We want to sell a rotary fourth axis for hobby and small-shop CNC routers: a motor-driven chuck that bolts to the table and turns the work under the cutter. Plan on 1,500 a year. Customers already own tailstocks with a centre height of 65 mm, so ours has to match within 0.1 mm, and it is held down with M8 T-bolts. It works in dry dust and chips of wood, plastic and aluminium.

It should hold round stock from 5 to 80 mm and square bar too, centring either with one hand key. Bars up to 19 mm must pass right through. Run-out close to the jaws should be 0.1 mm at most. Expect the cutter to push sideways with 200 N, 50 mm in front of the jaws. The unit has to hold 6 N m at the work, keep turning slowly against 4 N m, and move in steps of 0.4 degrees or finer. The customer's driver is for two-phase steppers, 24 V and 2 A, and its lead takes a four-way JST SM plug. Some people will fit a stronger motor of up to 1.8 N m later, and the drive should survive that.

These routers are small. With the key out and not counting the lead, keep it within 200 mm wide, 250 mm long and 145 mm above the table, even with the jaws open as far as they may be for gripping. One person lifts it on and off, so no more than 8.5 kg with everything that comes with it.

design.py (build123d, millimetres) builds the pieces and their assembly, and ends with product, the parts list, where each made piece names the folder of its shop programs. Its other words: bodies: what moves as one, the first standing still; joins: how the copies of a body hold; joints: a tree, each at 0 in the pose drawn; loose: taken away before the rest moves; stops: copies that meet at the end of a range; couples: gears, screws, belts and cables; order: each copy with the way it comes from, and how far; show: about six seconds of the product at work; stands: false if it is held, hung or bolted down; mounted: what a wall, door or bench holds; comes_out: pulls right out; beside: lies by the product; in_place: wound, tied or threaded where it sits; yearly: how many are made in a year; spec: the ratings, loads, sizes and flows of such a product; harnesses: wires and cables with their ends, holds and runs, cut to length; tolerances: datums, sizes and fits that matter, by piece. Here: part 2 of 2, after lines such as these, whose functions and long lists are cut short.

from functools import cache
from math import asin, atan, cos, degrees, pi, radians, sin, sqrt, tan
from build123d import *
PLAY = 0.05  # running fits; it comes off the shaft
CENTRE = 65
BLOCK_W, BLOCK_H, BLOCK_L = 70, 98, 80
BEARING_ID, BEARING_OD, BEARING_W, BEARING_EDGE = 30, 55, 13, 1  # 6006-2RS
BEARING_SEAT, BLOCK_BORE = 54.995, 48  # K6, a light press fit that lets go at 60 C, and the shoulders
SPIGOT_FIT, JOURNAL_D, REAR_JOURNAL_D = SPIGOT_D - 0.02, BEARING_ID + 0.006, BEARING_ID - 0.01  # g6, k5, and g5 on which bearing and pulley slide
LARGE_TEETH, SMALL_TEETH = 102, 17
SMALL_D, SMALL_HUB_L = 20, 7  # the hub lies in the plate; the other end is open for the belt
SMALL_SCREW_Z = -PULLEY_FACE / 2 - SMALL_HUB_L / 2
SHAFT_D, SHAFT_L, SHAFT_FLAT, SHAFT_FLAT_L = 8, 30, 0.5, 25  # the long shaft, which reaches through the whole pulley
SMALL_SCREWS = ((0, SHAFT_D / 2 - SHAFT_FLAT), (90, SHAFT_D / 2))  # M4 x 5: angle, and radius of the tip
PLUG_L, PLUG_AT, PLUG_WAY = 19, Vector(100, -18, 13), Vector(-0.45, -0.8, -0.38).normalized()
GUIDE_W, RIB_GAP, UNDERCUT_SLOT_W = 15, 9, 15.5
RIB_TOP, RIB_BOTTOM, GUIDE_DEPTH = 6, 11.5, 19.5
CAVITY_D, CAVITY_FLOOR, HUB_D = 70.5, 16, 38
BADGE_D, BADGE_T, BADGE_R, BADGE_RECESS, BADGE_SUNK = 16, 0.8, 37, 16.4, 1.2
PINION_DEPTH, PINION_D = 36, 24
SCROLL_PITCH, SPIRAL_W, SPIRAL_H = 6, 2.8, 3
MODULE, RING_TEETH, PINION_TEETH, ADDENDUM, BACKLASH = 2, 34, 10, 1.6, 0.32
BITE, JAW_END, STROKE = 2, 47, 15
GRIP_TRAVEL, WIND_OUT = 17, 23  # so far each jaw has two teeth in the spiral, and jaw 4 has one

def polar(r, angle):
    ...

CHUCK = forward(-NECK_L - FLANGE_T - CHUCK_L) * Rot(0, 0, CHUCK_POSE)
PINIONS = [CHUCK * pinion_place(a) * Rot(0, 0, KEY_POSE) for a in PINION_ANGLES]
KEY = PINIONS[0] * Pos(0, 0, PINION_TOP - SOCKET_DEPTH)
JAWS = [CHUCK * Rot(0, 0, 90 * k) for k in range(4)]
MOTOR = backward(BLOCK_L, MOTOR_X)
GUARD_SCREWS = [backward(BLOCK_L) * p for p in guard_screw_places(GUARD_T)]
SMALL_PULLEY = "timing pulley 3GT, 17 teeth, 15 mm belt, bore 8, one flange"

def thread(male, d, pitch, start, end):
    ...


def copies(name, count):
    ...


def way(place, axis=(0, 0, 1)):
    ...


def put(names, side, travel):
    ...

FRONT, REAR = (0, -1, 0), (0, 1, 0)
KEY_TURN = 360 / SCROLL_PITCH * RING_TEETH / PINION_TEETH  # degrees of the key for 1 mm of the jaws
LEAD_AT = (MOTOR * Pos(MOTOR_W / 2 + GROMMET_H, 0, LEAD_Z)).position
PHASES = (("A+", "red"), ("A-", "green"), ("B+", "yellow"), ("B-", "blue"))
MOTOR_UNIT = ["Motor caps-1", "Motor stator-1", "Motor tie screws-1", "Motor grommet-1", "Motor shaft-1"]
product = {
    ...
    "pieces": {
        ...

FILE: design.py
        "Small pulley": {"bought": SMALL_PULLEY, "material": "aluminium 6061", "finish": "aluminium", "grams": 10,
                         "threads": [thread(False, 4, 0.7, (*polar(SHAFT_D / 2, a), SMALL_SCREW_Z), (*polar(SMALL_D / 2, a), SMALL_SCREW_Z)) for a, _ in SMALL_SCREWS]},
        "Belt": {"bought": "timing belt 3GT, 3 mm pitch, 15 wide, endless, 357 long, 119 teeth", "material": "rubber", "finish": "black rubber", "grams": 12},
        "Plug": {"bought": "JST SM 4 housing with pin contacts", "material": "PA6", "finish": "black plastic", "grams": 1.5},
        "Warning plate": {"bought": "self-adhesive warning plate 60 x 30 x 0.5, printed: keep hands away until router and motor are switched off",
                          "material": "aluminium", "finish": "#f2c200 paint", "grams": 2.4},
        "Chuck bolt": {"bought": "ISO4762 M8x20", "finish": "blackened steel"},
        "Plate screw": {"bought": "ISO7380 M5x16", "finish": "blackened steel"},
        "Motor screw": {"bought": "ISO4017 M5x20", "finish": "blackened steel"},
        "Motor washer": {"bought": "ISO7089 M5", "finish": "zinc steel"},
        "Motor nut": {"bought": "ISO4032 M5", "finish": "zinc steel"},
        "Cover screw": {"bought": "ISO10642 M3x10"},
        "Guard screw": {"bought": "ISO4762 M3x8", "finish": "blackened steel"},
        "Pulley set screw": {"bought": "ISO4026 M4x5"},  # with thread lock
    },
    "bodies": {
        "frame": ["Headstock-1"],
        "rotor": ["Motor shaft-1", "Small pulley-1", *copies("Pulley set screw", 2)],
        "spindle": ["Spindle-1", *copies("Bearing inner ring", 2), "Bearing spacer-1", "Parallel key-1", "Large pulley-1", *copies("Pulley flange", 2),
                    *copies("Lock nut", 2), "Chuck body-1", *copies("Chuck bolt", 3), *copies("Retaining screw", 2), "Cover-1", *copies("Cover screw", 3), "Badge-1"],
        "scroll": ["Scroll-1"],
        "pinion 1": ["Pinion-1"],
        "pinion 2": ["Pinion-2"],
        "key": ["Key shank-1", "Key bar-1"],
        **{f"jaw {n}": [f"Jaw {n}-1"] for n in (1, 2, 3, 4)},
    },
    "joins": [
        *[[f"Bearing outer ring-{n}", "Headstock-1", "press"] for n in (1, 2)],
        ["Bearing inner ring-1", "Spindle-1", "press"],  # the rear one slides, and the nuts clamp it against the spacer
        *[["Large pulley-1", flange, "stake"] for flange in copies("Pulley flange", 2)],  # a lip rolled over all round
        ["Badge-1", "Chuck body-1", "glue"],
        ["Warning plate-1", "Headstock-1", "glue"],
        ["Key bar-1", "Key shank-1", "press"],
    ],
    "joints": [
        {"name": "motor", "type": "hinge", "on": "frame", "moves": "rotor", "at": MOTOR.position, "axis": REAR},
        {"name": "spindle", "type": "hinge", "on": "frame", "moves": "spindle", "at": (0, 0, CENTRE), "axis": REAR},
        {"name": "pinion 1", "type": "hinge", "on": "spindle", "moves": "pinion 1", "at": PINIONS[0].position, "axis": way(PINIONS[0]), "range": [0, KEY_TURN * WIND_OUT]},  # no stop: turned on, it winds the jaws out, 4 to 1
        {"name": "pinion 2", "type": "hinge", "on": "spindle", "moves": "pinion 2", "at": PINIONS[1].position, "axis": way(PINIONS[1])},
        {"name": "scroll", "type": "hinge", "on": "spindle", "moves": "scroll", "at": CHUCK.position, "axis": REAR},
        {"name": "key", "type": "slide", "on": "pinion 1", "moves": "key", "at": KEY.position, "axis": way(KEY), "range": [0, 40], "loose": True},
        *[{"name": f"jaw {k + 1}", "type": "slide", "on": "spindle", "moves": f"jaw {k + 1}", "at": p.position, "axis": way(p, (1, 0, 0)), "range": [0, JAW_END], "comes_out": True} for k, p in enumerate(JAWS)],
    ],
    "couples": [
        {"follows": "spindle", "drive": "motor", "between": ["Large pulley-1", "Small pulley-1"], "belt": "Belt-1", "ratio": SMALL_TEETH / LARGE_TEETH},
        {"follows": "scroll", "drive": "pinion 1", "ratio": PINION_TEETH / RING_TEETH, "between": ["Scroll-1", "Pinion-1"]},
        {"follows": "pinion 2", "drive": "scroll", "ratio": RING_TEETH / PINION_TEETH, "between": ["Pinion-2", "Scroll-1"]},
        *[{"follows": f"jaw {n}", "drive": "scroll", "ratio": SCROLL_PITCH / 360, "between": [f"Jaw {n}-1", "Scroll-1"]} for n in (1, 2, 3, 4)],
    ],
    "stops": [{"joint": "jaw 1", "at": 0, "between": ["Jaw 1-1", "Jaw 2-1"]}],
    "harnesses": [{
        "name": "Motor lead",
        "ends": {"motor": {"on": "Motor grommet-1", "by": "lead", "at": LEAD_AT, "out": (0.55, -0.1, -0.83), "row": (0, 1, 0), "pitch": 1.4},
                 "plug": {"on": "Plug-1", "drawn": "Plug-1", "by": "JST SM 4", "at": PLUG_AT, "out": -PLUG_WAY}},
        "runs": [{"via": ["motor", 79, (114, 21, 47), (109, 3, 27), "plug"], "cover": "tape"}],
        "wires": [[net, f"motor.{k + 1}", f"plug.{k + 1}", f"AWG22 {colour}", 2] for k, (net, colour) in enumerate(PHASES)],
    }],
    "order": [
        put(["Headstock-1"], (0, 0, 1), 10),
        {"group": "chuck", "steps": [
            put(["Chuck body-1"], FRONT, 10),
            *[put([f"Jaw {k + 1}-1"], way(p, (1, 0, 0)), 55) for k, p in enumerate(JAWS)],
            put(["Scroll-1"], REAR, 45),
            *[put([f"Pinion-{k + 1}"], way(p), 45) for k, p in enumerate(PINIONS)],
            put(copies("Retaining screw", 2), REAR, 35),
            put(["Cover-1"], REAR, 35),
            put(copies("Cover screw", 3), REAR, 20),
            put(["Badge-1"], FRONT, 25),  # bites and risers of both sets of jaws are ground in this chuck, loaded on a ring
            {"group": "spindle", "steps": [
                put(["Spindle-1"], REAR, 10),
                put(["Bearing outer ring-1", "Bearing inner ring-1"], REAR, 130),  # pressed on by its inner ring
            ]},
            put(["@spindle"], REAR, 10),
            put(copies("Chuck bolt", 3), REAR, 25),
        ]},
        put(["@chuck"], FRONT, 130),  # by hand, into the block warmed to 60 C
        put(["Bearing spacer-1"], REAR, 115),
        put(["Bearing outer ring-2", "Bearing inner ring-2"], REAR, 60),
        put(["Parallel key-1"], (1, 0, 0), 6),
        put(["Motor plate-1"], REAR, 50),
        put(copies("Plate screw", 4), REAR, 25),
        {"group": "pulley", "steps": [put(["Large pulley-1"], REAR, 10), put(["Pulley flange-1"], FRONT, 15), put(["Pulley flange-2"], REAR, 10)]},
        put(["@pulley"], REAR, 50),
        put(["Lock nut-1"], REAR, 20),  # 40 N m; the second one jams it
        put(["Lock nut-2"], REAR, 15),
        {"group": "motor", "steps": [
            put(MOTOR_UNIT, FRONT, 10),
            put(["Small pulley-1"], REAR, 30),
            put(["Pulley set screw-1"], (1, 0, 0), 10),
            put(["Pulley set screw-2"], (0, 0, -1), 10),
        ]},
        put(["@motor"], FRONT, 35),
        put(copies("Motor washer", 4), REAR, 10),
        put(copies("Motor screw", 4), REAR, 30),
        put(copies("Motor nut", 4), FRONT, 55),  # held by a blade beside the motor, and drawn tight once the belt is on
        {"put": ["Belt-1"], "in_place": "wound"},  # hooked over the large pulley, then slid onto the open end of the small one
        put(["Belt guard-1"], REAR, 60),
        *[put([f"Guard screw-{k + 1}"], way(p), 15) for k, p in enumerate(GUARD_SCREWS)],
        put(["Plug-1"], (0, 0, 1), 10),
        put(["Warning plate-1"], (0, 0, 1), 10),
        {"group": "key", "steps": [put(["Key shank-1"], way(KEY), 10), put(["Key bar-1"], way(KEY, (0, 1, 0)), 70)]},
        put(["@key"], way(KEY), 20),
        put([f"Reverse jaw {n}-1" for n in (1, 2, 3, 4)], (0, 0, 1), 20),
    ],
    "spec": {
        "size": [202, 342, 173],  # with key and spare jaws
        "grams": 7600,
        "volts": 24,
        "watts": 15,
        "mates": [["Chuck body-1", "plain chuck 100"], ["Spindle-1", "back plate 100"], ["Motor plate-1", "NEMA 23 mount", MOTOR.position, FRONT],
                  ["Headstock-1", "housing seat 6006"], ["Spindle-1", "shaft seat 6006"]],
        "work": [{"drive": "pinion 1", "by": "hand", "out": "jaw 1", "travel": GRIP_TRAVEL, "newtons": 2000},
                 {"drive": "motor", "by": "motor", "out": "spindle", "travel": 60, "newtons": 6000, "rated": 1200}],
        "loads": [{"joint": "spindle", "newton_metres": 10.8}, {"joint": "pinion 1", "newton_metres": 15},  # the spindle as with a 1.8 N m motor
                  {"on": "Chuck body-1", "newtons": 200, "way": (0, 0, -1), "at": CHUCK.position}],
    },
    "tolerances": {
        "Headstock": {"features": [{"at": (0, y, CENTRE), "d": BEARING_SEAT, "size": "JS6", "position": 0.03} for y in (BEARING_W / 2, BLOCK_L - BEARING_W / 2)]},
        "Spindle": {"features": [{"at": (0, 0, -y), "d": d, "size": "js5"} for y, d in ((BEARING_W / 2, JOURNAL_D), (BLOCK_L - BEARING_W / 2, REAR_JOURNAL_D))]},
        "Large pulley": {"features": [{"at": (0, 0, 0), "d": BEARING_ID, "size": "H7"}]},
        "Chuck body": {"features": [
            {"at": (0, 0, -PINION_DEPTH), "d": HUB_D - PLAY, "size": "js8", "position": 0.04},
            *[{"at": Vector(BADGE_R, side * y, -z).rotate(Axis.Z, a), "place": 0.015} for a in (0, 90) for side in (-1, 1)
              for y, z in ((GUIDE_W / 2, RIB_TOP / 2), ((GUIDE_W + RIB_GAP) / 4, RIB_TOP), ((GUIDE_W + RIB_GAP) / 4, RIB_BOTTOM))]]},
    },
    "beside": [f"Reverse jaw {n}-1" for n in (1, 2, 3, 4)],
    "stands": False,
    "mounted": ["Headstock-1"],
    "show": [
        {"move": {"pinion 1": KEY_TURN * STROKE}, "seconds": 2.5},
        {"move": {"pinion 1": 0}, "seconds": 1.5},
        {"move": {"key": 40}, "seconds": 0.5},
        {"move": {"motor": 540}, "seconds": 1},
        {"move": {"motor": -360}, "seconds": 1.5},
    ],
}
